Hi, we keep losing fleet orders (hauliers, forestry, volunteer fire crews) because our present radio doesn't carry out of the valleys. We need a high-power VHF two-way radio for vehicles. You design the body only: dealers add our existing control head, on the front or remotely. Plan for 10,000 a year at a factory cost of 230 dollars or less.

It has to put at least 100 W into the antenna anywhere from 136 to 174 MHz, on a 13.6 V vehicle feed fused at 30 A. Reckon on one minute of talking, then four of listening, at -30 to 50 °C. The speaker needs 10 W into 4 ohms. It'll meet dust, spray and gravel roads, but no jets or dunking. Without the head and the loose leads it can be 70 mm high, 370 mm long and 4.2 kg. People lift radios by their leads, so each lead must bear 50 N.

Our bracket grips bodies 170 to 190 mm wide, with five M4 screws a side, 32 mm above the underside and 14, 70, 104, 137 and 182 mm behind the front edge. The head needs an opening of 169 x 48 mm and a lead with a ten-way plug. Two M3 screws a side hold it, 8 mm behind the front edge and 15 mm above and below mid-height, and it must fit either way up. At the back we need a type M antenna socket, a 25-pin D-sub for data, the battery lead and the nine-way accessory lead. We're a radio maker with assemblers, not fitters, so nothing gets filed or shimmed on the line. There's one tuning bench, and it can't wait for radios to be stripped down.

# The design

**What a minute of talking costs**

1. I allow 300 W from the battery for 110 W at the antenna. That is 300 / 13.6 = 22 A, and 300 - 110 = 190 W of heat. At one minute in five that averages 38 W.

2. Those are two separate problems. A minute's heat is 190 x 60 = 11.4 kJ, which even 1 kg of aluminium takes in with a rise of 13 K. The mean must leave through the skin: a 180 x 60 x 330 body has about 0.18 m2, so at 10 W/m2K it runs some 21 K over the air. A fan would have to run in dust and spray and would wear, so there is none.

**Two layers on one cast floor**

3. The chassis is one aluminium A380 casting. Its floor lies near mid-height, with bays above and below. The control board (144 x 67.5) sits in the upper front bay, with the transmit-receive board (160 x 67) under it. The final board, 143 long, lies behind that one.

4. The alternative is all three boards in one layer. That needs 17 for the head's recess, 277.5 of boards, 58 for the rear connectors and about 14 of walls: 366 of the 370 allowed, with no room for plugs and cables. Two layers give 330 x 60.

5. An extruded body would need separate end walls, with two more joints to seal, and its bosses of different heights would all have to be machined. Zinc casts well but is 2.4 times as dense: each kilogram of chassis would gain 1.4 kg, and the first alone would take 3.7 kg to 5.1.

6. The 180 width sits in the middle of the bracket's range.

**Getting 70 W out of a thumbnail**

7. One 70 W transistor can't give 100 W. Two, driven by a bought 13 W module, leave room for losses in the combiner, antenna switch and filter.

8. Each transistor sheds about 70 W through a 9.6 x 25 flange, or 29 W/cm2. Both therefore sit on a copper bar, 40 x 100 x 4, which has eight times their area. I estimate that their seats warm 33 K in a minute, still to be tested. One copper plate under both the final board and the driver module would weigh 153 x 143 x 4 mm x 8.96 = 784 g against the bar's 143 g, and take the radio to 4.3 kg.

9. The bar's outer face and the module's seat share one height. The transistors' flanges are 2.9 thick and end flush with the board's face, so the leads lie 0.2 over the board's copper and nobody shims anything.

10. Fins 3 thick at a pitch of 11.2 stand over the transistors. Five run to the tail, and the channels between them lie outside the sealed space. The deck beside them has three blind slots, 9 x 92.

11. Into 4 ohms, a single-ended amplifier on 13.6 V gives at best 6.8² / 8 = 5.8 W. A bridged one gives at best 13.6² / 8 = 23 W. It and the 8 V regulator are clipped to a cast rib in the control bay.

**Covers that seal without bowing**

12. Bays on both sides need two covers. The cost aim rules out cast lids, so they are 1.2 galvanised steel, each with six M3 screws.

13. A solid gasket 4 wide round the lower cover's 825 mm would push back with about 2 kN and bow the sheet between screws. A soft EPDM lip needs under 0.1 N/mm, or 83 N in all. The seal stands 3.7 high and the cover folds it by 0.9, or 24%. Dimples in the cover land on cast bosses, which set that fold whatever the screwdriver does.

14. Plastic spacers fill the dimples round the screws.

**A front meant to take the head either way up**

15. The head's four screw holes are symmetrical about mid-height. They lie under the covers' skirts and lead into the recess, so each gets a stick-on sealing sheet. A lip in a groove round the front rim seals against the head.

**Rear connections and lifted leads**

16. The rear gaskets are 2 thick. Cast pads stop each flange at 1.6, a squeeze of 20%.

17. The battery leads are 6 mm2, which carry 22 A at 3.7 A/mm2. Each lead is tied inside its rubber sleeve. The tie is 9.5 across and can't follow the lead through the 7 mm hole in the steel flange.

18. The head's lead has no such sleeve, and without an anchor a pull would go to its plug on the control board. Two ties, laced through holes in that board, hold its ten wires ahead of the plug. Drawn to 40 N, each presses them down with 2 x 40 = 80 N. At a friction of 0.3 above and below, the two hold 2 x 2 x 0.3 x 80 = 96 N.

**Making it at 10,000 a year**

- Chassis: die-cast with a front and a rear slide. It asks for draft, and for 0.4 of stock on the seats of the module and the copper bar and on the final board's bosses, which are then milled. The face of the amplifier's rib is milled too. Holes are drilled and tapped, and the outside is painted.
- Covers: progressive dies, then powder coat with the dimples' undersides masked for earth. They ask for one thickness and reliefs where skirts end.
- Shields, springs and clips: progressive dies from thin strip, with simple bends.
- Copper bar: sawn from flat stock, drilled and nickel plated.
- Oscillator cover: die-cast zinc.
- Seals: moulded where they have lips or sleeves, cut on steel-rule dies where flat.
- Spacers: injection moulded. Labels and sheets: die-cut film.
- Bought: power devices, sockets, terminals, plugs, cables, ties, and screws with locking patches for gravel roads.

**Order of assembly**

1. Screw the antenna and data sockets to the rear walls on their gaskets.
2. Lay in the greased copper bar, the final board and the transmit-receive board.
3. Place the power devices, small shields and oscillator cover, screw them down, then solder the leads.
4. Feed the rear harness in from behind, screw on its flange, then its ring terminals, and fit the final shield.
5. Turn over. Tie the head's harness to the control board, then fit the board, its shield and the clips. Lead the head's harness through the front window and fit the front seal.
6. Tune, before the covers go on. The final board's three trimmers are reached through 5 mm holes in its shield, which stays in place.
7. Fit seals, covers, spacers and screws, then labels. Pack the sealing sheets and speaker link plug loose.

**Check against the brief**

- Size: met. Width 180.4 over the side labels (170 to 190 allowed), height 60 (70), length 330.4 with the front lip free (370).
- Mass: met, 3.7 kg of the 4.2 allowed.
- 100 W over 136 to 174 MHz: designed for 110 W, to be tested on first boards.
- 30 A fuse: 22 A by calculation, to be measured.
- Talk cycle at 50 °C: to be tested. The estimates add up to 50 + 21 + 33 = 104 °C at the transistors' seats, without the heat of listening. The rise inside each transistor, 70 W times its thermal resistance, comes on top: it must be worked out against the rated junction temperature before release, and the bar enlarged if it's too much.
- Cold at -30 °C, dust, spray and gravel roads: to be tested.
- Speaker: at best 23 W by calculation, to be measured.
- 50 N on a lead: to be tested at the rear, where the flange sees about 21 MPa and the tie's grip on the cable decides. To be tested at the front too, where the two ties hold 96 N by calculation and their grip on the wires decides.
- Bracket and rear connections: met, to the sizes given: five M4 threads a side, 32 up and 14, 70, 104, 137 and 182 behind the front edge; type M socket, 25-pin D-sub, battery and nine-way leads.
- Head: missed. The opening at the front edge, the screw holes and the plug are as asked, but cast bosses stand in the recess from 6 mm behind the edge. The head's screws enter it 8 mm behind the edge, so it reaches past the bosses' start and strikes them unless its back is hollowed there. Before the die is ordered, the existing head must be measured and the bosses moved back to clear it, which may cost room for the boards. Those at the bracket's front screws can't move: cut flush with the opening, they leave (177 - 169) / 2 = 4 mm between the screws' seats and the recess for 8 mm of thread, so if the head needs that, the body must grow towards the bracket's 190 mm. The head's fit both ways up is then to be tested. The model doesn't have these changes yet: it still has the bosses 6 mm behind the edge and the body 180 wide.
- No fitting on the line, and tuning without stripping: met. The seats are milled beforehand, and tuning comes before the covers.
- Cost: not costed. Parts, labour and tooling must be added up against the 230 dollars before any tool is bought. The single casting, sheet covers and stock copper bar serve it.

Trade-offs I accept, and one point still open:

- The dealer must take off both covers to fit the head, because the skirts hide its screws.
- The upper cover roofs the fins up to 28 mm from the tail, so they are poorly aired. If the talk cycle runs too hot, the cover must be slotted over their channels.
- The copper bar adds a greased joint under the transistors.
- The casting is 8.7 thick over the module's seat, where it may be porous, and only about 1 beside the front groove. This stays open: the die caster must check that both places fill soundly, or their thickness must change.
- The front seal is glued, so replacing it means scraping out the groove.
- Replacing the head's harness means lifting out the control board, to lace new ties under it.
- The small shields need a die each.

design.py (build123d, millimetres) builds the pieces and their assembly, and ends with product, the parts list, where each made piece names the folder of its shop programs. Its other words: bodies: what moves as one, the first standing still; joins: how the copies of a body hold; cables: drawn only; order: each copy with the way it comes from, and how far; beside: lies by the product; in_place: wound, tied or threaded where it sits; yearly: how many are made in a year; spec: the ratings, loads, sizes and flows of such a product. Part 1 of 2:

FILE: design.py
"""Body of a 110 W VHF mobile radio: die-cast chassis, two steel covers, three boards."""

from functools import cache
from math import cos, radians, sin, tan

from build123d import *

W, L, H, CORNER = 180, 330, 60, 6
SIDES = (-1, 1)

# Chassis: it parts at the underside of the web between the upper and lower bays
DRAFT, OUTER_DRAFT = 1.5, 1
WEB, FIN_ROOT = (25, 29), 31  # the web is thicker under the open fins and the slots
FLANGE, STEP, BACK = 3, 112, 272  # front flange, end of the skirts, rear wall of the lower bay
TAIL_RISE, TAIL_R, RAIL = 5, 5, 86.5
INSET, RIM = 2, 4  # the walls lie so far inside the covers' outer faces, at the sides and on top
TOP_RIM = H - RIM
RECESS, RECESS_DEPTH = (169, 48), 17
GROOVE, GROOVE_WIDE, GROOVE_DEEP = (177, 57.4), 2.4, 1.5
WINDOW_X, WINDOW_Z = (-27, 27), (31.5, 44.5)
HEAD_RIB_X, HEAD_RIB_Z = 82.5, (19, 41)
HEAD_SCREW_Y, HEAD_SCREW_Z = 8, (H / 2 - 15, H / 2 + 15)  # symmetrical, for a head either way up
LUG, LUG_X, LUG_REACH = 8, 75, 12
BRACKET_Y, BRACKET_Z, PAD_X = (14, 70, 104, 137, 182), 32, 88.5
FIN, FIN_PITCH, FIN_X, FIN_START = 3, 11.2, 25.8, 108
FINS = [FIN_X - k * FIN_PITCH for k in range(8)]  # five reach the tail at full height
DECK_X, DECK_Z, DECK_END = (28.5, 85), (54, 59), 322
GUTTER, GUTTER_END = 3.5, 277
FIN_BREAK = 26  # air and water pass round the cover's boss through a break in the next fin
SLOT, SLOT_X, SLOT_Y = 9, (43.5, 56, 68.5), (137, 229)
BAY_X, FRONT_BAY_Y, FINAL_BAY_Y = 85, (20.5, 104), (108, 266.5)
DATA_BAY_X, DATA_ROOM_Y, DATA_WALL = (-84, -21.5), (266, 292.5), 298
SHELF_X, SHELF_END = -81.5, 120  # carries the top seal round the cover's bend relief
WEB_WINDOWS = [((-16, 14), (93, 101)), ((22, 48), (92, 101))]  # cables and their plugs pass between the bays
EDGE_WALL = 0.8
NOTCHES, DATA_NOTCH = [(-68, -50), (30, 50)], (-74, -63)
SINK_X, SINK_Y, SINK_Z = (72, 75.5), (26, 62), (35.5, 55)  # rib that cools the audio amplifier and the regulator
STOCK, POST = 0.4, 7
SHORT_THREAD, LONG_THREAD, REAR_THREAD, BRACKET_THREAD = 5.3, 6.5, 4.75, 8  # all blind
UNC_4 = 2.85  # 4-40 UNC, the thread of a D-sub plug's lock screws
PITCH = {3: 0.5, 4: 0.7, UNC_4: 0.635}

# Covers and seals
SHEET, COVER_FRONT, SKIRT_END, SEAM_Z = 1.2, 3.5, 111.5, 21
TOP_END, LEG_X, LIP_X, LIP = 302, (-86, 28), (-82, -24), 7  # rear lip
BOTTOM_END, LOW_SKIRT, SKIRT_R, RELIEF, RELIEF_X = 271.5, 8, 1.5, 2, -83.5
DIMPLE, DIMPLE_DEEP, DIMPLE_HOLE, SKIRT_HOLE = 6.5, 1.6, 3.6, 5.5
BOSS = SHEET + DIMPLE_DEEP  # the dimples sit on bosses that stand through the seals
FRONT_SCREWS = [(s * 56, 10) for s in SIDES]
TOP_SCREWS = FRONT_SCREWS + [(-56, 96), (56, 96), (-71, 250), (10, 250)]
BOTTOM_SCREWS = FRONT_SCREWS + [(s * x, y) for x, y in ((75, 102.5), (45, 260.5)) for s in SIDES]
# Each seal straddles the walls and is greased; its lip (50 Shore A) folds 0.9 under the cover, with under 0.1 N a mm
MAT, SEAL_FRONT, SEAL_HOLE, SEAL_OPENING = 1, 5, 10, ((22, 102.5), 82.5)
WRAP_X, WRAP_DEEP, RIB, RIB_DEEP, RIB_PLAY = 87.65, 7.5, 1.8, 2.5, 0.2
SEAL_LIP = dict(root=1.1, tip=1, high=2.7, lean=35)
SEAL_X, SEAL_Y, LEG_SEAL_X = 83.4, (21, 103.6, 266.8, 293), (-82.4, -21.4)  # the lip's root
FRONT_LIP = dict(root=1.2, tip=0.8, high=1.9, lean=30)  # greased too; the control head folds it flush with under 60 N
HEAD_PATCH, PATCHES_AT = 10, (-60, 345)
LABEL, RATING_LABEL, RATING_AT, SIDE_LABEL, SIDE_LABEL_AT = 0.2, (45, 26), (290, 41), (27, 5), (47, 37.5)

# Boards; all places are in the radio's x and y
PCB, SCREW_HOLE = 1.6, 3.2
CONTROL_Z, LOWER_Z, SEAT_Z = 32.5, 21, 22.3
CONTROL_FACE, LOWER_FACE = CONTROL_Z + PCB, LOWER_Z - PCB
CONTROL_OUTLINE = [(-73.5, 22.5), (70.5, 22.5), (70.5, 90), (-73.5, 90)]
TXRX_OUTLINE = [(-80, 23), (80, 23), (80, 90), (-80, 90)]
FINAL_OUTLINE = [(-80, 112), (-50, 112), (-50, 134), (73, 134), (73, 255), (-80, 255)]
MODULE_AT, MODULE_FLANGE, MODULE_CAP, MODULE_SCREW = (-13, 121), (66, 17, 2.3), (51, 21, 9.9), 30
MODULE_LEADS = (-21, -16.5, 10.5, 22.5)  # input, gate bias, supply, output
FETS, FET_FLANGE, FET_CAP, FET_SCREW = [(FINS[1], 166), (FINS[1], 206)], (9.6, 25, 2.9), (9.6, 10, 6.2), 9.25
FET_WINDOW, LEAD_Z = (11, 26.5), 3.1  # the flanges lie flush with the board; all leads pass 0.2 over it
SPREADER_AT, SPREADER, SPREADER_PLAY = (8, 186), (40, 100, 4), 1.5  # copper bar between the FETs and the fins: it warms 33 K in a minute's sending
SPREADER_Z, CUTTER = SEAT_Z + SPREADER[2], 6
TERMINALS, TERMINAL, RING = [(53, 232), (40, 242)], (10, 10, 6), 1  # battery plus, minus
RING_ANGLE = 45  # each lead comes in on a curve, which takes up its spare length
RING_WAY = (cos(radians(RING_ANGLE)), sin(radians(RING_ANGLE)), 0)
POST_AT, POST_LENGTH = (-20, 186), 12
TRIMMERS = [(-47, 152), (33, 180), (33, 192)]  # power limit, idle current of each FET: set through the shield, with the bottom cover off
AMPLIFIER_Y, REGULATOR_Y, DEVICE = 38, 56, 4.5
CAN_AT, CAN_FLANGE, CAN_BOX, CAN_WALL, CAN_SCREW = (42, 48), (66, 42, 2), (50, 38, 10), 1.2, (58, 30)
SOCKETS = {"head": (15, 58), "data": (-15, 28), "accessory": (38, 66), "supply": (63, 76), "control bus": (3, 85),
           "txrx bus": (3, 85), "txrx link": (-60, 85), "txrx out": (-38, 84), "txrx in": (-66, 75),
           "final link": (-60, 116), "final in": (-55, 127), "final out": (-66, 127), "final supply": (55, 149), "antenna": (-66, 250)}

# Rear faces: each flange is screwed onto cast pads, which leave its gasket squeezed by a fifth
GASKET, SEAL_GAP, PAD, PAD_HOLE = 2, 1.6, 6, 6.4
ANTENNA_AT, ANTENNA_FLANGE, ANTENNA_SCREW, ANTENNA_HOLE = (-66, 13.5), (33, 18, 2), 11.5, 11
ANTENNA_THREAD = 15.875  # type M (UHF) socket, 5/8-24 UNEF
DSUB_AT, DSUB_FLANGE, DSUB_PLAY = (-53, 41.5), (61, 21, 2), 0.3
DSUB_SHELL, DSUB_BODY, DSUB_SCREW = (38.4, 7.9, 6), (41.3, 10.7, 4.5), 47.04 / 2  # D-sub, shell size B: front shell, rear shell, screws
INLET_AT, INLET_PLATE, INLET_SCREW, INLET_HOLE = (63, 23), (41, 40, 2), (31, 30), (23, 27)
INLET_CABLES = [(0, 8), (6, -8), (-6, -8)]  # accessory, minus, plus
CABLE, CABLE_GRIP, NECK, COLLAR, SLEEVE = 5, 0.6, 7, (9, 5), (7.5, 5)
TIE, TIE_HEAD = (2.5, 1), (5, 3.6, 4.7)
DC_PLUG_AT, ACCESSORY_PLUG_AT = (44, 345), (20, 345)
LINK_PLUG_AT = (0, 345)  # packed loose: the dealer puts it on the accessory plug for a head with a speaker

# Front harness: its bundle runs through x, z at these headings
WIRES, WIRE_PITCH, HEAD_PLUG_AT = 10, 2, (-64.5, 7, 32)
HEAD_TIES, HEAD_BUNDLE = [(15, 36), (15, 28)], (6.4, 2.6)  # they tie the bundle to the control board and take a pull ahead of its plug
HEAD_TIE_HOLES = [(x + s * (HEAD_BUNDLE[0] + TIE[1]) / 2, y) for x, y in HEAD_TIES for s in SIDES]
BUNDLE = [(6, 11, 35, 235), (0, 7, 21.5, 240), (-12, 7, 13.5, 180), (-27, 7, 17, 148), (-41, 7, 27, 148), (-51, 7, 31.5, 170)]


def hat(t, wall, high, foot):
    half = [(wall, high - t / 2), (wall, t / 2), (foot, t / 2)]
    return [(-y, z) for y, z in half[::-1]] + half


def mirrored(*half):
    return [(-y, z) for y, z in half[::-1]] + list(half)


def bores(holes):
    """x, y and diameter of each hole; it is a screw's unless it names its own."""
    return [(*hole, SCREW_HOLE)[:3] for hole in holes]


def grid(xs, ys):
    return [(x, y) for x in xs for y in ys]


# Shields and springs, each one section along x: thickness, inner radius, length, middle line, holes
TIN = 0.3
CONTROL_SHIELD = dict(t=TIN, r=0.5, long=44, line=hat(TIN, 22, 7, 31.5), holes=grid((-17, 17), (-27, 27)))
MODULE_SHIELD = dict(t=TIN, r=0.5, long=16, line=hat(TIN, 26, 8.2, 33), holes=grid([0], (-MODULE_SCREW, MODULE_SCREW)))
GROUND_SPRING = dict(t=0.2, r=0.6, long=7, line=hat(0.2, 5.4, 3.8, 17), holes=grid([0], (-FET_SCREW, FET_SCREW)))
FILTER_SHIELD = dict(t=TIN, r=0.5, long=50, line=[(-4, TIN / 2), (5, TIN / 2), (5, POST_LENGTH)], holes=grid((-19, 19), [0]))
INLET_SHIELD = dict(FILTER_SHIELD, long=36, holes=grid((-13, 13), [0]))
CABLE_SHIELD = dict(t=TIN, r=0.5, long=60, line=[(-4, TIN / 2), (5, TIN / 2), (5, 5), (14, 5)], holes=grid((-22, 22), [0]))
FINAL_SHIELD_Y, FINGER_ROOT, FINGER_SLIT = 184, 73, 2  # the walls press each finger in 0.35; it springs back from 0.7
FINAL_SHIELD = dict(t=TIN, r=0.5, long=142, line=mirrored((83.2, TIN / 2), (84.9, -9.5), (83.8, -12)), slits=[16 * k + 8 for k in range(-4, 4)],
                    holes=[(y - FINAL_SHIELD_Y, x, d) for (x, y), d in ((POST_AT, SCREW_HOLE), (TERMINALS[0], 24), *((at, 5) for at in TRIMMERS))])  # the large hole keeps it off the plus screw
CLIP = dict(t=0.5, r=3, long=10, line=mirrored((5.8, 0.25), (3.85, 12.5), (6.4, 16)), holes=[])
CLIP_FREE, CLIP_Z = 4.5, SINK_Z[1] + 0.8  # its legs are bent so many degrees further in, for 18 N


def hung(x, y, z, along=(1, 0, 0)):
    """The place of a piece that faces down."""
    return Location(Plane((x, y, z), along, (0, 0, -1)))


def rear(at, y):
    """The place of a piece on a rear wall; its y is up."""
    return Location(Plane((at[0], y, at[1]), (-1, 0, 0), (0, 1, 0)))


def spots(place, points, z=0):
    return [place * Pos(x, y, z) for x, y in points]


def plan(places):
    return [(round(p.position.X, 2), round(p.position.Y, 2)) for p in places]


LENGTHWISE = (0, 1, 0)
TOP, BOTTOM = hung(0, 0, H, LENGTHWISE), Rot(0, 0, 90)
CONTROL_SHIELD_AT = Pos(-41, 66, CONTROL_FACE) * Rot(0, 0, 90)
CAN_PLACE = hung(*CAN_AT, LOWER_FACE)
MODULE_SHIELD_AT = hung(*MODULE_AT, SEAT_Z - MODULE_FLANGE[2], LENGTHWISE)
GROUND_SPRINGS_AT = [hung(*at, SEAT_Z - FET_FLANGE[2]) for at in FETS]
FILTER_SHIELD_AT, INLET_SHIELD_AT, CABLE_SHIELD_AT = hung(-53, 229, LOWER_FACE, LENGTHWISE), hung(55, 218, LOWER_FACE), hung(68, 170, LOWER_FACE, LENGTHWISE)
ANTENNA_PLACE, DSUB_PLACE, INLET_PLACE = rear(ANTENNA_AT, BACK), rear(DSUB_AT, DATA_WALL), rear(INLET_AT, BACK)

CAN_HOLES = grid((-CAN_SCREW[0] / 2, CAN_SCREW[0] / 2), (-CAN_SCREW[1] / 2, CAN_SCREW[1] / 2))
ANTENNA_HOLES, DSUB_HOLES = grid((-ANTENNA_SCREW, ANTENNA_SCREW), [0]), grid((-DSUB_SCREW, DSUB_SCREW), [0])
INLET_HOLES = grid((-INLET_SCREW[0] / 2, INLET_SCREW[0] / 2), (-INLET_SCREW[1] / 2, INLET_SCREW[1] / 2))
CONTROL_SCREWS = spots(CONTROL_SHIELD_AT, CONTROL_SHIELD["holes"], TIN) + [Pos(x, y, CONTROL_FACE) for x, y in ((-68, 30), (46, 28), (46, 84))]
TXRX_SCREWS = [hung(x, y, LOWER_FACE) for x, y in ((-74, 29), (-74, 84), (-26, 29), (-26, 84), (74, 84))]
CAN_SCREWS = spots(CAN_PLACE, CAN_HOLES, CAN_FLANGE[2])
FINAL_SCREWS = [p for at, shield in ((FILTER_SHIELD_AT, FILTER_SHIELD), (INLET_SHIELD_AT, INLET_SHIELD), (CABLE_SHIELD_AT, CABLE_SHIELD)) for p in spots(at, shield["holes"], TIN)]
FINAL_SCREWS += [hung(x, y, LOWER_FACE) for x, y in ((-75, 118), (-75, 182), (-76, 250), (-21, 141), (20, 250))]
MODULE_SCREWS = spots(MODULE_SHIELD_AT, MODULE_SHIELD["holes"], TIN)
FET_SCREWS = [p for at in GROUND_SPRINGS_AT for p in spots(at, GROUND_SPRING["holes"], GROUND_SPRING["t"])]
REAR_SCREWS = spots(ANTENNA_PLACE, ANTENNA_HOLES, SEAL_GAP + ANTENNA_FLANGE[2]) + spots(INLET_PLACE, INLET_HOLES, SEAL_GAP + INLET_PLATE[2])
CONTROL_HOLES, TXRX_HOLES, FINAL_HOLES = plan(CONTROL_SCREWS), plan(TXRX_SCREWS + CAN_SCREWS), plan(FINAL_SCREWS) + [POST_AT]
MODULE_SEAT, SPREADER_SEAT = [size + 2 for size in MODULE_FLANGE[:2]], [size + 2 * SPREADER_PLAY for size in SPREADER[:2]]
SPREADER_HOLES, SPREADER_HOLE = [(round(x - SPREADER_AT[0], 2), y - SPREADER_AT[1]) for x, y in plan(FET_SCREWS)], 3.4

# Holes of the chassis, as mouth and length of thread
BOTTOM_TAPS = [((*at, BOSS), LONG_THREAD) for at in BOTTOM_SCREWS] + [((*at, LOWER_Z), SHORT_THREAD) for at in TXRX_HOLES + FINAL_HOLES]
BOTTOM_TAPS += [((*at, SEAT_Z), LONG_THREAD) for at in plan(MODULE_SCREWS)] + [((*at, SPREADER_Z), LONG_THREAD) for at in plan(FET_SCREWS)]
TOP_TAPS = [((*at, H - BOSS), LONG_THREAD) for at in TOP_SCREWS] + [((*at, CONTROL_Z), SHORT_THREAD) for at in CONTROL_HOLES]
REAR_TAPS = [p.position for at, holes in ((ANTENNA_PLACE, ANTENNA_HOLES), (DSUB_PLACE, DSUB_HOLES), (INLET_PLACE, INLET_HOLES)) for p in spots(at, holes, SEAL_GAP)]
BRACKET_TAPS = [(s * (PAD_X if y < STEP else W / 2), y, BRACKET_Z) for s in SIDES for y in BRACKET_Y]
HEAD_HOLES = [(s * (W / 2 - INSET), HEAD_SCREW_Y, z) for s in SIDES for z in HEAD_SCREW_Z]
UP = (Align.CENTER, Align.CENTER, Align.MIN)


def about(middle, size):
    return middle - size / 2, middle + size / 2


def slab(x, y, z):
    return Solid.make_box(*(abs(b - a) for a, b in (x, y, z)), Plane((min(x), min(y), min(z))))


def drafted(x, y, z, along="z", r=2.5, nose=1, angle=DRAFT, tip=False):
    """A round-cornered block that narrows from the first to the second limit of one axis; with tip, its sizes hold at the narrow end."""
    k, limits = "xyz".index(along), (x, y, z)
    start, end = limits[k]
    origin = [start if i == k else sum(limits[i]) / 2 for i in range(3)]
    way = Vector([(end - start) * (i == k) for i in range(3)]).normalized()
    more = abs(end - start) * tan(radians(angle)) * tip
    wide, high = (abs(b - a) + 2 * more for i, (a, b) in enumerate(limits) if i != k)
    with BuildPart() as block:
        with BuildSketch(Plane(origin, (0, 1, 0) if along == "x" else (1, 0, 0), way)):
            RectangleRounded(wide, high, r + more)
        extrude(amount=abs(end - start), taper=angle)
        if nose:
            fillet(block.edges().group_by(Axis(origin, way))[-1], nose)
    return block.part


def post(x, y, root, top, d=POST):
    """A drafted boss with a fillet at its root."""
    high = abs(top - root)
    foot = d / 2 + high * tan(radians(DRAFT))
    with BuildPart() as boss:
        with BuildSketch(Plane.XZ) as half:
            Polygon((0, -0.5), (foot + 1.2, -0.5), (foot + 1.2, 0), (foot, 0), (d / 2, high), (0, high), align=None)
            fillet(half.vertices().sort_by_distance((foot, 0))[0], 1)
        revolve(axis=Axis.Z)
    return Location(Plane((x, y, root), z_dir=(0, 0, top - root))) * boss.part


def lug(x, z, y, upright):
    """A round-nosed boss on the back wall of the front recess; its screw lies at y, upright or across."""
    nose = y - LUG / 2
    with BuildPart() as boss:
        add(drafted(x, (RECESS_DEPTH + 1, nose), z, "y", 0.8, 0, tip=True))
        with BuildSketch(Plane.XY.offset(sum(z) / 2) if upright else Plane.YZ.offset(sum(x) / 2)):
            middle, far = ((sum(x) / 2, y), (sum(x) / 2, y + 2 * LUG)) if upright else ((y, sum(z) / 2), (y + 2 * LUG, sum(z) / 2))
            with Locations(middle):
                Circle(LUG / 2 - 0.05)
            with Locations(far):
                Rectangle(*((LUG, 4 * LUG) if upright else (4 * LUG, LUG)))
        extrude(amount=LUG_REACH, both=True, mode=Mode.INTERSECT)
    return boss.part


def section(side, top):
    """The chassis across its length, so far inside the overall size, drafted both ways from the parting."""
    half, lean = W / 2 - side, tan(radians(OUTER_DRAFT))
    right = [(half - (WEB[0] - top) * lean, top), (half, WEB[0]), (half - (H - top - WEB[0]) * lean, H - top)]
    with BuildSketch() as outline:
        Polygon(*right, *[(-x, z) for x, z in right[::-1]], align=None)
        fillet([v for v in outline.vertices() if abs(v.Y - WEB[0]) > 1], CORNER - top)
    return outline.sketch


def tapped(mouth, way, thread, d=3):
    """A tapped hole: drilled two pitches deeper than its thread, with a 140 degree point."""
    core, deep = (d - PITCH[d]) / 2, thread + 2 * PITCH[d]
    with BuildPart() as hole:
        with BuildSketch(Plane.XZ):
            Polygon((0, -1), (d / 2, -1), (d / 2, thread), (core, thread), (core, deep), (0, deep + core * tan(radians(20))), align=None)
        revolve(axis=Axis.Z)
    return Location(Plane(mouth, z_dir=way)) * hole.part


def front_window():
    return drafted(WINDOW_X, (RECESS_DEPTH - 1, FRONT_BAY_Y[0] + 3), WINDOW_Z, "y", 2, 0)


def d_shape(size, more=0):
    """A D-sub shell of this width and height over its round corners, enlarged all round."""
    r = 2.6 + more
    with BuildSketch() as shape:
        Trapezoid(size[0] + 2 * more + 2 * r * (tan(radians(50)) - 1), size[1] + 2 * more, 80, rotation=180)
        fillet(shape.vertices(), r)
    return shape.sketch


def dsub_opening():
    deep = DATA_WALL - DATA_ROOM_Y[1] + 1
    with BuildPart() as opening:
        extrude(d_shape(DSUB_BODY, DSUB_PLAY), deep + GASKET, taper=-OUTER_DRAFT)
    return DSUB_PLACE * Pos(0, 0, -deep) * opening.part


def rear_rooms():
    """What the rear slide keeps open: the hoods over the connectors, and their holes."""
    left, tail, last = FINS[6] - FIN / 2, L + 1, FIN_X + FIN / 2
    hoods = [((last, RAIL - 0.5), BACK, (-5, DECK_Z[0] + 1)), ((last, RAIL - 0.5), DECK_END, (DECK_Z[0] - 4, H + 5)),
             ((-W / 2 - 5, left), BACK, (-5, WEB[0] + 1)), ((0.5 - RAIL, FINS[4] - FIN / 2), DATA_WALL, (WEB[1] - 0.5, H + 5)),
             ((0.5 - RAIL, left - 0.5), DATA_WALL, (WEB[0] - 5, WEB[1] + 5))]
    holes = [(ANTENNA_AT, BACK, (ANTENNA_HOLE, ANTENNA_HOLE), 5.4), (INLET_AT, BACK, INLET_HOLE, 4)]
    return ([drafted(x, (tail, y), z, "y", 2.5, 0, OUTER_DRAFT) for x, y, z in hoods]
            + [drafted(about(x, w), (y + 1, y - 8), about(z, h), "y", r, 0, tip=True) for (x, z), y, (w, h), r in holes])

@cache
def chassis_casting():
    lean, gaps = tan(radians(OUTER_DRAFT)), [(a + FIN / 2, b - FIN / 2) for b, a in zip(FINS, FINS[1:])]
    with BuildPart() as seats:  # the room of both covers
        with BuildSketch(Plane.YZ):
            above, below, low = (H - WEB[0]) * lean, WEB[0] * lean, LOW_SKIRT + 0.3
            Polygon((FLANGE, WEB[0]), (FLANGE - below, 0), (BACK + low * lean, 0), (BACK, low), (STEP + (WEB[0] - low) * lean, low), (STEP, WEB[0]),
                    (STEP + above, H), (FLANGE - above, H), align=None)
        extrude(amount=W, both=True)
        with BuildSketch(Plane.XZ):
            add(section(INSET, RIM))
        extrude(amount=-L, mode=Mode.SUBTRACT)
        with BuildSketch(Plane.XZ):  # a ledge under their front edges backs the front groove
            add(section(INSET, SHEET + 0.2))
        extrude(amount=0.5 - SEAL_FRONT, mode=Mode.SUBTRACT)
    with BuildPart() as chassis:
        with BuildSketch(Plane.XZ):
            add(section(0, 0))
        extrude(amount=-L)
        with BuildSketch(Plane.YZ) as side:
            Polygon((0, 0), (BACK + 1, 0), (L, TAIL_RISE), (L, H), (0, H), align=None)
            fillet(side.vertices().group_by(Axis.X)[-1], TAIL_R)
        extrude(amount=W, both=True, mode=Mode.INTERSECT)
        add(seats.part, mode=Mode.SUBTRACT)
        add(drafted((-RAIL, DECK_X[0] + 0.2), (STEP - 1, TOP_END + 0.5), (H, TOP_RIM), r=0.8, nose=0), mode=Mode.SUBTRACT)

        # Front: recess for the control head, groove for its seal, window for its harness
        add(drafted(about(0, RECESS[0]), (0, RECESS_DEPTH), about(H / 2, RECESS[1]), "y", 3), mode=Mode.SUBTRACT)
        groove, island = (drafted(about(0, GROOVE[0] - 2 * inset), y, about(H / 2, GROOVE[1] - 2 * inset), "y", CORNER - 1 - inset, 0, 2, tip=inset > 0)
                          for inset, y in ((0, (0, GROOVE_DEEP)), (GROOVE_WIDE, (GROOVE_DEEP, 0))))
        add(groove - island, mode=Mode.SUBTRACT)
        add([lug(about(x, LUG), z, y, True) for x, y in FRONT_SCREWS for z in ((RIM + 1, LUG_REACH), (H - LUG_REACH, TOP_RIM - 1))])
        add([lug((s * LUG_X, s * (BAY_X + 1)), about(BRACKET_Z, LUG), BRACKET_Y[0], False) for s in SIDES])
        add([drafted((s * HEAD_RIB_X, s * (BAY_X + 1)), (RECESS_DEPTH + 1, HEAD_SCREW_Y - 1), HEAD_RIB_Z, "y", 1, 0.8, tip=True) for s in SIDES])

        # From above: control bay, data bay, gaps between the fins, deck with its gutters
        down = (TOP_RIM, WEB[1])
        add(drafted((-BAY_X, BAY_X), FRONT_BAY_Y, down, r=4), mode=Mode.SUBTRACT)
        add(drafted((DATA_BAY_X[0], FINS[7] - FIN / 2), (FIN_START, DATA_ROOM_Y[1]), down), mode=Mode.SUBTRACT)
        add(drafted(DATA_BAY_X, DATA_ROOM_Y, down), mode=Mode.SUBTRACT)
        add(drafted((DATA_BAY_X[0] - 2, SHELF_X), (FIN_START - 2.5, SHELF_END), (WEB[1] - 1, TOP_RIM), r=2, nose=0, tip=True))
        add(drafted(DATA_NOTCH, (FRONT_BAY_Y[1] - 4, FIN_START + 4), (TOP_RIM, TOP_RIM - 12)), mode=Mode.SUBTRACT)
        add([drafted(gap, (FIN_START, DATA_ROOM_Y[0] - FIN), down) for gap in gaps[4:]], mode=Mode.SUBTRACT)
        add([drafted(gap, (FIN_START, L + 5), (H, FIN_ROOT)) for gap in gaps[:4]], mode=Mode.SUBTRACT)
        add(drafted((FINS[2] - FIN_PITCH / 2, FINS[2] + FIN_PITCH / 2), about(TOP_SCREWS[5][1], FIN_BREAK), (H, FIN_ROOT), r=1, nose=0), mode=Mode.SUBTRACT)
        add([drafted(gap, (TOP_END, L + 5), (H, WEB[0]), nose=0) for gap in gaps[:4]], mode=Mode.SUBTRACT)
        add(drafted(DECK_X, (STEP - 1, L), (H, DECK_Z[1]), r=0.8, nose=0), mode=Mode.SUBTRACT)
        add([drafted(x, (STEP - 1, GUTTER_END), (H, DECK_Z[1] - 2.5), r=0.8, nose=0) for x in ((FIN_X, DECK_X[0] + GUTTER), (DECK_X[1] - GUTTER, DECK_X[1]))], mode=Mode.SUBTRACT)

        # From below: TX-RX bay, final bay, the hollow under the deck, gaps between the tail fins
        add(drafted((-BAY_X, BAY_X), FRONT_BAY_Y, (RIM, WEB[0]), r=4), mode=Mode.SUBTRACT)
        add(drafted((DECK_X[0], BAY_X), FINAL_BAY_Y, (RIM, DECK_Z[0]), r=4), mode=Mode.SUBTRACT)
        add(drafted((-BAY_X, SLOT_X[0]), (FINAL_BAY_Y[0] + 0.3, FINAL_BAY_Y[1] - 0.3), (RIM, WEB[0]), r=4), mode=Mode.SUBTRACT)
        add([drafted(x, (FRONT_BAY_Y[1] - 4, FINAL_BAY_Y[0] + 4), (RIM, LOWER_Z)) for x in NOTCHES], mode=Mode.SUBTRACT)
        add([drafted(gap, (BACK - 0.5, L + 5), (0, WEB[0]), nose=0) for gap in gaps[:6]], mode=Mode.SUBTRACT)
        add(drafted((SLOT_X[0] - SLOT / 2 - 3.5, SLOT_X[2] + SLOT / 2 + 3.5), (SLOT_Y[0] - 3.5, SLOT_Y[1] + 3.5), (DECK_Z[0] + 1, WEB[0]), r=4))
        add([drafted(about(x, SLOT), SLOT_Y, (DECK_Z[1], FIN_ROOT), r=2) for x in SLOT_X], mode=Mode.SUBTRACT)
        add([drafted(x, y, (WEB[1], WEB[0]), r=2, nose=0) for x, y in WEB_WINDOWS], mode=Mode.SUBTRACT)
        add([front_window(), *rear_rooms()], mode=Mode.SUBTRACT)
        add([Solid.make_cone(PAD / 2, PAD / 2 + 0.1, SEAL_GAP + 0.5, Plane(at, z_dir=(0, -1, 0))) for at in REAR_TAPS])
        add(dsub_opening(), mode=Mode.SUBTRACT)

        # Lugs and pads for the vehicle bracket
        for x, y, z in BRACKET_TAPS:
            s = x / abs(x)
            if y > BRACKET_Y[0]:
                rise = (DECK_Z[0] + 1, z - LUG / 2) if x > 0 and y > STEP else (WEB[1] - 1, z + LUG / 2)
                add(drafted((s * LUG_X, s * (BAY_X + 1)), about(y, LUG), rise, r=1.5, tip=True))
            if y < STEP:
                with BuildSketch(Plane.YZ.offset(x)):
                    with Locations((y, z)):
                        Circle(LUG / 2)
                    Polygon((y - LUG / 2, z), (y - LUG / 2 - 0.2, WEB[0]), (y + LUG / 2 + 0.2, WEB[0]), (y + LUG / 2, z), align=None)
                extrude(amount=-s * 2)

        # Bosses for covers and boards, seats for what gets hot
        add([post(x, y, root, top) for x, y in FRONT_SCREWS for root, top in ((RIM, BOSS), (TOP_RIM, H - BOSS))])
        add([post(x, y, WEB[1], H - BOSS, POST + 1) for x, y in TOP_SCREWS[2:5]])
        add(drafted((TOP_SCREWS[5][0] - POST / 2, FINS[1]), about(TOP_SCREWS[5][1], POST + 0.5), (FIN_ROOT - 1, H - BOSS), r=1, nose=0, tip=True))
        add([post(x, y, DECK_Z[0] if x > DECK_X[0] and y > STEP else WEB[0], BOSS, POST + 0.5) for x, y in BOTTOM_SCREWS[2:]])
        add([drafted(about(x, FIN), (y, FRONT_BAY_Y[1] + 1), (WEB[1] - 1, TOP_RIM - 1), r=0.5, nose=0, tip=True) for x, y in TOP_SCREWS[2:4]])
        add([drafted(about(x, FIN), (y, FINAL_BAY_Y[1] + 1), (DECK_Z[0] + 1 if x > 0 else WEB[0] + 1, RIM + 1), r=0.5, nose=0, tip=True) for x, y in BOTTOM_SCREWS[4:]])
        add([post(x, y, WEB[1], CONTROL_Z) for x, y in CONTROL_HOLES + plan(MODULE_SCREWS)])
        add([post(x, y, FIN_ROOT, FIN_ROOT + 6) for x, y in plan(FET_SCREWS)])
        add([post(x, y, WEB[0], top, POST - 1) for holes, top in ((TXRX_HOLES, LOWER_Z), (FINAL_HOLES, LOWER_Z - STOCK)) for x, y in holes])
        add(drafted(*map(about, MODULE_AT, MODULE_SEAT), (WEB[0] + 1, SEAT_Z - STOCK), r=1, nose=0, tip=True))
        add(drafted(*(about(at, size + 2) for at, size in zip(SPREADER_AT, SPREADER_SEAT)), (WEB[0] - 0.01, SPREADER_Z - STOCK), r=4, nose=0.5), mode=Mode.SUBTRACT)
        add(drafted((SINK_X[0] - STOCK / 2, SINK_X[1]), SINK_Y, (WEB[1] - 1, SINK_Z[1]), r=1, nose=0.8, angle=OUTER_DRAFT, tip=True))
    return chassis.part


def make_chassis():
    with BuildPart() as chassis:
        add(chassis_casting())
        add(slab(*(about(at, size + 1) for at, size in zip(MODULE_AT, MODULE_SEAT)), (SEAT_Z - 1, SEAT_Z)), mode=Mode.SUBTRACT)
        add(Pos(*SPREADER_AT, SPREADER_Z - 1) * plate((*SPREADER_SEAT, 1), CUTTER / 2), mode=Mode.SUBTRACT)
        add([slab(about(x, POST), about(y, POST), (LOWER_Z - 1, LOWER_Z)) for x, y in FINAL_HOLES], mode=Mode.SUBTRACT)
        add(slab((SINK_X[0] - 2, SINK_X[0]), (SINK_Y[0] - 1, SINK_Y[1] + 1), (SINK_Z[0], H)), mode=Mode.SUBTRACT)
        add([tapped(at, (0, 0, 1), thread) for at, thread in BOTTOM_TAPS] + [tapped(at, (0, 0, -1), thread) for at, thread in TOP_TAPS], mode=Mode.SUBTRACT)
        add([tapped(at, (0, -1, 0), REAR_THREAD) for at in REAR_TAPS], mode=Mode.SUBTRACT)
        add([tapped(at, (-at[0], 0, 0), BRACKET_THREAD, 4) for at in BRACKET_TAPS], mode=Mode.SUBTRACT)
        with Locations([Plane(at, z_dir=(at[0], 0, 0)) for at in HEAD_HOLES]):
            CounterSinkHole(1.7, 3.3, 5, 90)
    return chassis.part


def inside_covers(depth, x):
    """The room that lies so deep under a cover's outer face, from one x to the other, in the cover's own axes."""
    with BuildPart() as room:
        with BuildSketch(Plane.YZ.offset(x[0])):
            with Locations((0, H / 2)):
                RectangleRounded(W - 2 * depth, H - 2 * depth, CORNER - depth)
        extrude(amount=x[1] - x[0])
    return room.part


def dimple(depth):
    return Pos(0, 0, depth) * Solid.make_cone(DIMPLE / 2 + DIMPLE_DEEP, DIMPLE / 2, DIMPLE_DEEP)


def cover(side_view):
    """A channel along x, outer face on z = 0, whose skirts have this outline."""
    with BuildPart() as channel:
        add(inside_covers(0, (0, L)))
        add(inside_covers(SHEET, (0, L)), mode=Mode.SUBTRACT)
        with BuildSketch(Plane.XZ) as side:
            Polygon(*side_view, align=None)
            fillet([v for v in side.vertices() if v.Y > CORNER], SKIRT_R)
        extrude(amount=W, both=True, mode=Mode.INTERSECT)
    return channel.part


def dimpled(blank, screws):
    with BuildPart() as piece:
        add(blank)
        with Locations([(y, x) for x, y in screws]):
            add(dimple(SHEET))
            add(dimple(0), mode=Mode.SUBTRACT)
            Hole(DIMPLE_HOLE / 2, 2 * RIM)
    return piece.part


TOP_SKIRT, BOTTOM_SKIRT = H - SEAM_Z - 0.25, SEAM_Z - 0.25
BOTTOM_SIDE = [(BOTTOM_END, LOW_SKIRT), (SKIRT_END, LOW_SKIRT), (SKIRT_END, BOTTOM_SKIRT), (COVER_FRONT, BOTTOM_SKIRT)]
LIP_ROOT = TOP_END - 2 * SHEET
LEG = [(SKIRT_END, RELIEF_X), (SKIRT_END + RELIEF, RELIEF_X), (SKIRT_END + RELIEF, LEG_X[0]), (LIP_ROOT - 1, LEG_X[0]), (LIP_ROOT - 1, LIP_X[0]), (LIP_ROOT, LIP_X[0]),
       (LIP_ROOT, LIP_X[1]), (LIP_ROOT - 1, LIP_X[1]), (LIP_ROOT - 1, LIP_X[1] + RELIEF), (TOP_END, LIP_X[1] + RELIEF), (TOP_END, LEG_X[1]), (SKIRT_END, LEG_X[1])]


def make_top_cover():
    with BuildPart() as top:
        add(cover([(COVER_FRONT, 0), (SKIRT_END, 0), (SKIRT_END, TOP_SKIRT), (COVER_FRONT, TOP_SKIRT)]))
        with BuildSketch():
            Polygon(*LEG, align=None)
        extrude(amount=SHEET)
        with BuildSketch(Plane.XZ.offset(-LIP_X[1])):
            with Locations((LIP_ROOT - LIP, LIP)):
                RectangleRounded(2 * (LIP + 2 * SHEET), 2 * LIP, 2 * SHEET)
                RectangleRounded(2 * (LIP + SHEET), 2 * (LIP - SHEET), SHEET, mode=Mode.SUBTRACT)
            with Locations((LIP_ROOT, 0)):
                Rectangle(LIP, LIP, align=Align.MIN, mode=Mode.INTERSECT)
        extrude(amount=LIP_X[1] - LIP_X[0])
        with BuildSketch(Plane.XZ):
            with Locations([(y, H - BRACKET_Z) for y in BRACKET_Y if y < STEP]):
                Circle(SKIRT_HOLE / 2)
        extrude(amount=W, both=True, mode=Mode.SUBTRACT)
    return dimpled(top.part, TOP_SCREWS)


def make_bottom_cover():
    return dimpled(cover([(COVER_FRONT, 0), (BOTTOM_END, 0), *BOTTOM_SIDE]), BOTTOM_SCREWS)


def saddle(skin, x):
    """The chassis' shape under a cover, in the cover's axes, with a skin of this thickness."""
    with BuildPart() as room:
        with BuildSketch(Plane.YZ.offset(x[0])):
            with Locations((0, H / 2)):
                RectangleRounded(2 * (WRAP_X + skin), H - 2 * (RIM - skin), CORNER - RIM + skin)
        extrude(amount=x[1] - x[0])
    return room.part


def seal_lip(line, radius, root, tip, high, lean):
    """A closed lip that stands on z = 0 and leans outward from this line, which runs anticlockwise."""
    out = high * tan(radians(lean))
    with BuildPart() as lip:
        with BuildLine() as path:
            FilletPolyline(*line, radius=radius, close=True)
        a, b = Vector(line[0]), Vector(line[1])
        with BuildSketch(Plane((a + b) / 2, (b - a).cross(Axis.Z.direction), a - b)):
            Polygon((-root / 2, 0), (root / 2, 0), (out + tip / 2, high), (out - tip / 2, high), align=None)
        sweep(path=path.wire())
    return lip.part


def cover_seal(end, screws, line, leg=None):
    """A mat on the rims, open over the front bay. It wraps round the side walls, and ribs drop into the bays"""
    (front, back), half = SEAL_OPENING
    inside = lambda wall, way: (wall + way * RIB_PLAY, wall + way * (RIB_PLAY + RIB))
    ribs = [((front + 4, back - 8), inside(s * BAY_X, -s)) for s in SIDES] + [(inside(y, -s), about(0, BAY_X)) for y, s in zip(FRONT_BAY_Y, SIDES)]
    with BuildPart() as seal:
        add(saddle(MAT, (SEAL_FRONT, end)))
        add(saddle(0, (0, L)), mode=Mode.SUBTRACT)
        split(bisect_by=Plane.XY.offset(WRAP_DEEP), keep=Keep.BOTTOM)
        if leg:
            add(slab((FIN_START, L), (leg[1], W), (0, H)), mode=Mode.SUBTRACT)
            add(slab((end, DATA_WALL), leg, (RIM - MAT, RIM)))
            ribs += [((SHELF_END + 5, DATA_ROOM_Y[0] - 8), inside(x, -s)) for x, s in zip((DATA_BAY_X[0], leg[1] - FIN), SIDES)]
        add([slab(y, x, (RIM, RIM + RIB_DEEP)) for y, x in ribs])
        add(hung(0, 0, RIM - MAT, LENGTHWISE) * seal_lip(line, 4, **SEAL_LIP))
        with BuildSketch():
            with Locations(((front + back) / 2, 0)):
                RectangleRounded(back - front, 2 * half, 4)
            with Locations([(y, x) for x, y in screws]):
                Circle(SEAL_HOLE / 2)
            with Locations([(y - SEAL_HOLE / 2, x) for x, y in FRONT_SCREWS]):
                Rectangle(SEAL_HOLE, SEAL_HOLE)
        extrude(amount=2 * CORNER, mode=Mode.SUBTRACT)
    return seal.part


def make_top_seal():
    (front, cross, _, back), (left, right), shelf = SEAL_Y, LEG_SEAL_X, SHELF_X + 1.5
    line = [(-SEAL_X, front), (SEAL_X, front), (SEAL_X, cross), (right, cross), (right, back), (left, back),
            (left, SHELF_END + 1), (shelf, SHELF_END - 4), (shelf, FIN_START), (-SEAL_X, FIN_START - 7)]
    with BuildPart() as seal:
        add(cover_seal(SKIRT_END, TOP_SCREWS, line, (LEG_X[0], FINS[4] + FIN / 2)))
        add(slab((SHELF_END, TOP_SCREWS[4][1]), about(FINS[6], FIN), (SHEET, RIM)))  # props the cover's leg on a fin, so that it doesn't drum
    return seal.part


def make_bottom_seal():
    front, _, back, _ = SEAL_Y
    top = LOWER_FACE - POST_LENGTH - TIN  # three ribs keep the final shield from rattling
    with BuildPart() as seal:
        add(cover_seal(BOTTOM_END, BOTTOM_SCREWS, [(-SEAL_X, front), (SEAL_X, front), (SEAL_X, back), (-SEAL_X, back)]))
        add([drafted(about(FINAL_SHIELD_Y, 130), about(x, 3), (SHEET, top + 0.2), r=1, nose=0.5) for x in (-55, 0, 40)])
    return seal.part


def make_front_seal():
    """A lip, stuck along the inner wall of its groove; it folds outward into the other half."""
    inset = GROOVE_WIDE - FRONT_LIP["root"] / 2 - 0.06
    x, z = (size / 2 - inset for size in GROOVE)
    return seal_lip([(-x, -z), (x, -z), (x, z), (-x, z)], CORNER - 1 - inset, **FRONT_LIP)


def make_spacer():
    """Seals a cover screw. It fills the dimple, whose wall takes the head's wedging; 0.35 Nm puts 32 MPa on it."""
    bore, seat, rim, gate_flat = 1.65, 2.75, DIMPLE / 2 + DIMPLE_DEEP - 0.5, 0.5
    with BuildPart() as spacer:
        with BuildSketch(Plane.XZ):
            Polygon((bore, -DIMPLE_DEEP), (DIMPLE / 2, -DIMPLE_DEEP), (rim, -0.5), (rim, 0), (seat + 0.1, 0), (seat + 0.1, -0.3), (bore, bore - seat - 0.4), align=None)
        revolve(axis=Axis.Z)
        split(bisect_by=Plane.YZ.offset(rim - gate_flat), keep=Keep.BOTTOM)  # a flat on the rim keeps the gate's vestige off the cover
    return spacer.part


def plate(size, r, holes=(), opening=None):
    """A flat piece with round holes, and an opening (wide, high, corner radius) in its middle."""
    with BuildPart() as piece:
        with BuildSketch():
            RectangleRounded(*size[:2], r)
            for x, y, d in bores(holes):
                with Locations((x, y)):
                    Circle(d / 2, mode=Mode.SUBTRACT)
            if opening:
                RectangleRounded(*opening, mode=Mode.SUBTRACT)
        extrude(amount=size[2])
    return piece.part


ANTENNA_SEAL = dict(size=(35, 18, GASKET), r=3, holes=[(*at, PAD_HOLE) for at in ANTENNA_HOLES], opening=(ANTENNA_HOLE, ANTENNA_HOLE, 5.4))
DSUB_SEAL = dict(size=(*DSUB_FLANGE[:2], GASKET), r=3, opening=(2 * DSUB_SCREW + PAD_HOLE + 0.5, DSUB_BODY[1] + 2.5, 4))
INLET_FLANGE = dict(size=INLET_PLATE, r=3, holes=INLET_HOLES + [(*at, NECK) for at in INLET_CABLES])
SEALING_SHEET = dict(size=(HEAD_PATCH, HEAD_PATCH, LABEL), r=2)  # packed loose: the dealer sticks one over each screw of the head
RATING, SIDE = dict(size=(*RATING_LABEL, LABEL), r=1), dict(size=(*SIDE_LABEL, LABEL), r=1)


def make_antenna_seal():
    return plate(**ANTENNA_SEAL)


def make_dsub_seal():
    return plate(**DSUB_SEAL)


def make_inlet_flange():
    return plate(**INLET_FLANGE)


def make_sealing_sheet():
    return plate(**SEALING_SHEET)


def make_rating_label():
    return plate(**RATING)


def make_side_label():
    return plate(**SIDE)

def make_inlet_seal():
    """Gasket and three grommets in one. Inside, a tie clamps each sleeve to its cable; outside, a collar snaps through the flange and takes a push."""
    face, neck = GASKET + INLET_PLATE[2], NECK / 2 - 0.1
    with BuildPart() as grommet:
        with BuildSketch(Plane.XZ):
            Polygon((0, -SLEEVE[1]), (SLEEVE[0] / 2, -SLEEVE[1]), (SLEEVE[0] / 2, GASKET), (neck, GASKET), (neck, face), (COLLAR[0] / 2, face),
                    (COLLAR[0] / 2, face + 1.5), (neck, face + COLLAR[1]), (0, face + COLLAR[1]), align=None)
        revolve(axis=Axis.Z)
    with BuildPart() as seal:
        add(plate((INLET_HOLE[0] + 5, INLET_HOLE[1] + 5, GASKET), 6.5))
        with Locations(INLET_CABLES):
            add(grommet.part)
            Hole((CABLE - CABLE_GRIP) / 2)
    return seal.part


def make_dsub_cap():
    with BuildPart() as cap:
        extrude(d_shape(DSUB_SHELL, 0.8), DSUB_SHELL[2] + 0.7)
        fillet(cap.edges().group_by(Axis.Z)[-1], 0.8)
        extrude(d_shape(DSUB_SHELL, -0.4), DSUB_SHELL[2] - 0.5, mode=Mode.SUBTRACT)
    return cap.part


def make_spreader():
    """Greased on both faces; the FETs' screws clamp it to its seat."""
    with BuildPart() as spreader:
        Box(*SPREADER, align=UP)
        with Locations(SPREADER_HOLES):
            Hole(SPREADER_HOLE / 2)
    return spreader.part


def make_oscillator_cover():
    wide, deep, high = CAN_BOX
    with BuildPart() as can:
        add(plate(CAN_FLANGE, 3, CAN_HOLES))
        add(drafted(about(0, wide), about(0, deep), (0, high), r=3.2, nose=2, angle=2))
        add(drafted(about(0, wide - 2 * CAN_WALL), about(0, deep - 2 * CAN_WALL), (0, high - CAN_WALL), r=2, nose=0.8, angle=2), mode=Mode.SUBTRACT)
    return can.part


def formed(t, r, long, line, holes, slits=()):
    with BuildPart() as piece:
        with BuildSketch(Plane.YZ):
            with BuildLine():
                FilletPolyline(*line, radius=r + t / 2)
            trace(line_width=t)
        extrude(amount=long / 2, both=True)
        for x, y, d in bores(holes):
            with Locations((x, y)):
                Hole(d / 2, 1)
        if slits:
            add([slab(about(x, FINGER_SLIT), (s * FINGER_ROOT, s * W), (-H, H)) for x in slits for s in SIDES], mode=Mode.SUBTRACT)
    return piece.part


def make_control_shield():
    return formed(**CONTROL_SHIELD)


def make_module_shield():
    return formed(**MODULE_SHIELD)


def make_filter_shield():
    return formed(**FILTER_SHIELD)


def make_inlet_shield():
    return formed(**INLET_SHIELD)


def make_cable_shield():
    return formed(**CABLE_SHIELD)


def make_final_shield():
    return formed(**FINAL_SHIELD)


def make_ground_spring():
    return formed(**GROUND_SPRING)


def make_clip():
    return formed(**CLIP)


BOARD_R = 1.5


def board(outline, holes, way, windows=()):
    """A bare board; way is -1 if it faces down."""
    with BuildPart() as piece:
        with BuildSketch() as shape:
            Polygon(*[(x, way * y) for x, y in outline[::way]], align=None)
            fillet(shape.vertices(), BOARD_R)
            with Locations([(x, way * y) for x, y in holes]):
                Circle(SCREW_HOLE / 2, mode=Mode.SUBTRACT)
            for x, y in windows:
                with Locations((x, way * y)):
                    RectangleRounded(*FET_WINDOW, BOARD_R, mode=Mode.SUBTRACT)
        extrude(amount=PCB)
    return piece.part


def make_control_board():
    return board(CONTROL_OUTLINE, CONTROL_HOLES + HEAD_TIE_HOLES, 1)


def make_txrx_board():
    return board(TXRX_OUTLINE, TXRX_HOLES, -1)


def make_final_board():
    return board(FINAL_OUTLINE, FINAL_HOLES, -1, FETS)


# Bought parts


def screw(half, recess_top, recess):
    """A cross-recessed screw from half of its section."""
    with BuildPart() as piece:
        with BuildSketch(Plane.XZ):
            Polygon(*half, align=None)
        revolve(axis=Axis.Z)
        with BuildSketch(Plane.XZ):
            Polygon((-recess / 2, recess_top), (0, recess_top - 0.55 * recess), (recess / 2, recess_top), align=None)
        wing = extrude(amount=0.35, both=True, mode=Mode.SUBTRACT)
        add(wing, rotation=(0, 0, 90), mode=Mode.SUBTRACT)
    return piece.part


def make_pan_screw(d, long):
    head, high = {3: (2.8, 2.4), 4: (4, 3.1)}[d]
    return screw([(0, -long), (0.38 * d, -long), (d / 2, 0.12 * d - long), (d / 2, 0), (head, 0), (head, 0.45 * high), (0.6 * head, high), (0, high)], high, d)


def make_cover_screw():
    return screw([(0, -8), (1.2, -8), (1.5, -7.7), (1.5, -1.65), (2.75, -0.4), (2.75, 0), (0, 0)], 0, 3)


def make_standoff(long, depth, stud, socket=3):
    with BuildPart() as standoff:
        with BuildSketch():
            RegularPolygon(5.5 / 2, 6, major_radius=False, rotation=30)
        extrude(amount=long)
        with Locations((0, 0, long)):
            Hole(socket / 2, depth)
        Cylinder(1.5, stud, align=(Align.CENTER, Align.CENTER, Align.MAX))
    return standoff.part


def make_module():
    with BuildPart() as module:
        add(plate(MODULE_FLANGE, 1, grid((-MODULE_SCREW, MODULE_SCREW), [0])))
        add(slab(about(0, MODULE_CAP[0]), about(0, MODULE_CAP[1]), (MODULE_FLANGE[2], MODULE_CAP[2])))
        add([slab(about(x, 0.5), (0, -18), (LEAD_Z, LEAD_Z + 0.5)) for x in MODULE_LEADS])
    return module.part


def make_fet():
    with BuildPart() as fet:
        add(plate(FET_FLANGE, 1.5, grid([0], (-FET_SCREW, FET_SCREW))))
        Box(*FET_CAP, align=UP)
        add(slab(about(0, 22), about(0, 5), (LEAD_Z, LEAD_Z + 0.2)))
    return fet.part


def upright_device(wide, body, high, legs, leg=0.7):
    """A power package that stands on its legs, its metal back on x = 0."""
    with BuildPart() as device:
        add(slab((-DEVICE, 0), about(0, wide), (3, 3 + body)))
        add(slab((-1.5, 0), about(0, wide), (3, 3 + high)))
        for x, y in legs:
            add(slab(about(x, 0.5), about(y, leg), (0, 3.5)))
            add(slab((x, -2), about(y, leg), (3, 3.5)))
    return device.part


def make_amplifier():
    return upright_device(20, 10.7, 17.5, [(-9.6 if k % 2 else -4.5, 1.27 * k) for k in range(-7, 8)])


def make_regulator():
    return upright_device(10, 9.2, 15.6, [(-3, 2.54 * k) for k in (-1, 0, 1)], 1.3)  # the legs' wide shoulders rest on the board


def make_terminal():
    with BuildPart() as terminal:
        Box(*TERMINAL, align=UP)
        Hole(2)
    return terminal.part


def make_ring_terminal():
    with BuildPart() as terminal:
        with BuildSketch():
            Circle(9.5 / 2)
            with Locations((4.5, 0)):
                Rectangle(9, 4.8)
            Circle(4.3 / 2, mode=Mode.SUBTRACT)
        extrude(amount=RING)
        with BuildSketch(Plane.YZ.offset(7.5)):
            with Locations((0, RING - 2.8)):
                Circle(3.2)
                Circle(1.8, mode=Mode.SUBTRACT)
        extrude(amount=6.5)
    return terminal.part


def make_cable_tie():
    """Drawn tight round a grommet's sleeve; wider than the flange's hole, it passes a pull to the flange all round"""
    (wide, thick), down = TIE, (Align.CENTER, Align.CENTER, Align.MAX)
    with BuildPart() as tie:
        Cylinder(SLEEVE[0] / 2 + thick, wide, align=down)
        with Locations((0, (SLEEVE[0] + TIE_HEAD[1]) / 2)):
            Box(*TIE_HEAD, align=down)
        Hole(SLEEVE[0] / 2 - 0.3)
    return tie.part


def make_head_tie():
    """Laced through two holes of the control board, round the head's wires; the board's face is z = 0"""
    (wide, thick), (room, high) = TIE, HEAD_BUNDLE
    with BuildPart() as tie:
        with BuildSketch(Plane.XZ):
            with Locations((0, (high - PCB) / 2)):
                RectangleRounded(room + 2 * thick, high + PCB + 2 * thick, 0.4 + thick)
                RectangleRounded(room, high + PCB, 0.4, mode=Mode.SUBTRACT)
        extrude(amount=wide / 2, both=True)
        with Locations((0, 0, high)):
            Box(TIE_HEAD[0], TIE_HEAD[2], TIE_HEAD[1], align=UP)
    return tie.part


def make_edge_strip():
    """Lines the window that the supply and accessory cables pass"""
    (wide, deep), web = (b - a for a, b in WEB_WINDOWS[1]), WEB[1] - WEB[0]
    with BuildPart() as strip:
        for lip, z, high in ((-0.1, 0, web), (1.2, -EDGE_WALL, EDGE_WALL), (1.2, web, EDGE_WALL)):
            add(Pos(0, 0, z) * plate((wide + 2 * lip, deep + 2 * lip, high), 2 + lip, opening=(wide - 2 * EDGE_WALL, deep - 2 * EDGE_WALL, 2 - EDGE_WALL)))
    return strip.part


def make_antenna_socket():
    with BuildPart() as socket:
        add(plate(ANTENNA_FLANGE, 3, ANTENNA_HOLES))
        with BuildSketch(Plane.XZ):
            Polygon((0, -14), (1.25, -14), (1.25, -5), (5, -5), (5, 0), (7, 0), (7, 4), (ANTENNA_THREAD / 2, 4), (ANTENNA_THREAD / 2, 13), (7, 14), (7, 16),
                    (6, 16), (6, 14.5), (2, 14.5), (2, 4), (0, 4), align=None)
        revolve(axis=Axis.Z)
    return socket.part


def make_dsub():
    with BuildPart() as dsub:
        add(plate(DSUB_FLANGE, 3, DSUB_HOLES))
        extrude(d_shape(DSUB_SHELL), DSUB_FLANGE[2] + DSUB_SHELL[2])
        extrude(d_shape(DSUB_BODY), -DSUB_BODY[2])
        add(slab(about(0, 35), about(0, 4), (-8, 0)))  # solder cups
        with Locations([(2.77 * (k - (n - 1) / 2), y, DSUB_FLANGE[2] + DSUB_SHELL[2]) for n, y in ((13, 1.42), (12, -1.42)) for k in range(n)]):
            Hole(0.55, 4)
    return dsub.part


def plug(columns, rows, pitch, long, wall):
    """A crimp housing that lies on z = 0; its wires enter at y = 0."""
    wide, high = columns * pitch + 2 * wall, rows * pitch + 2 * wall
    with BuildPart() as housing:
        add(slab(about(0, wide), (0, long), (0, high)))
        add(slab(about(0, wide / 3), (long / 3, long), (high, high + 0.7)))
        with BuildSketch(Plane.XZ.offset(-long)):
            with Locations((0, high / 2)), GridLocations(pitch, pitch, columns, rows):
                Rectangle(0.65 * pitch, 0.65 * pitch)
        extrude(amount=long / 2, mode=Mode.SUBTRACT)
    return housing.part


def on_side(side, at, lean=0):
    """The place of a film on a side; one that leans follows the draft from the parting."""
    x = W / 2 - (at[1] - WEB[0]) * tan(radians(lean))
    return Pos(side * x, *at) * Rot(0, -side * lean, 0) * Location(Plane((0, 0, 0), (0, 1, 0), (side, 0, 0)))


if __name__ == "__main__":
    spacer, cover_screw, short_screw, long_screw = make_spacer(), make_cover_screw(), make_pan_screw(3, 6), make_pan_screw(3, 8)
    cover_places = [Pos(x, y, H) for x, y in TOP_SCREWS] + [hung(x, y, 0) for x, y in BOTTOM_SCREWS]
    ring_z, post_z = LOWER_FACE - TERMINAL[2], LOWER_FACE - POST_LENGTH
    assembly = Compound(children=[
        Location() * make_chassis(),  # Chassis-1
        TOP * make_top_cover(),  # Top cover-1
        BOTTOM * make_bottom_cover(),  # Bottom cover-1
        TOP * make_top_seal(),  # Top seal-1
        BOTTOM * make_bottom_seal(),  # Bottom seal-1
        Pos(0, GROOVE_DEEP, H / 2) * Rot(90, 0, 0) * make_front_seal(),  # Front seal-1
        *[place * spacer for place in cover_places],  # Spacer
        *[place * cover_screw for place in cover_places],  # Cover screw
        on_side(1, RATING_AT, OUTER_DRAFT) * make_rating_label(),  # Rating label-1
        *[on_side(s, SIDE_LABEL_AT) * make_side_label() for s in SIDES],  # Side label
        *[Pos(PATCHES_AT[0] + k * (HEAD_PATCH + 2), PATCHES_AT[1], 0) * make_sealing_sheet() for k in range(len(HEAD_HOLES))],  # Sealing sheet
        Pos(0, 0, CONTROL_Z) * make_control_board(),  # Control board-1
        *[Pos(*at, CONTROL_FACE) * make_head_tie() for at in HEAD_TIES],  # Head tie
        CONTROL_SHIELD_AT * make_control_shield(),  # Control shield-1
        Pos(SINK_X[0], AMPLIFIER_Y, CONTROL_FACE) * make_amplifier(),  # Audio amplifier-1
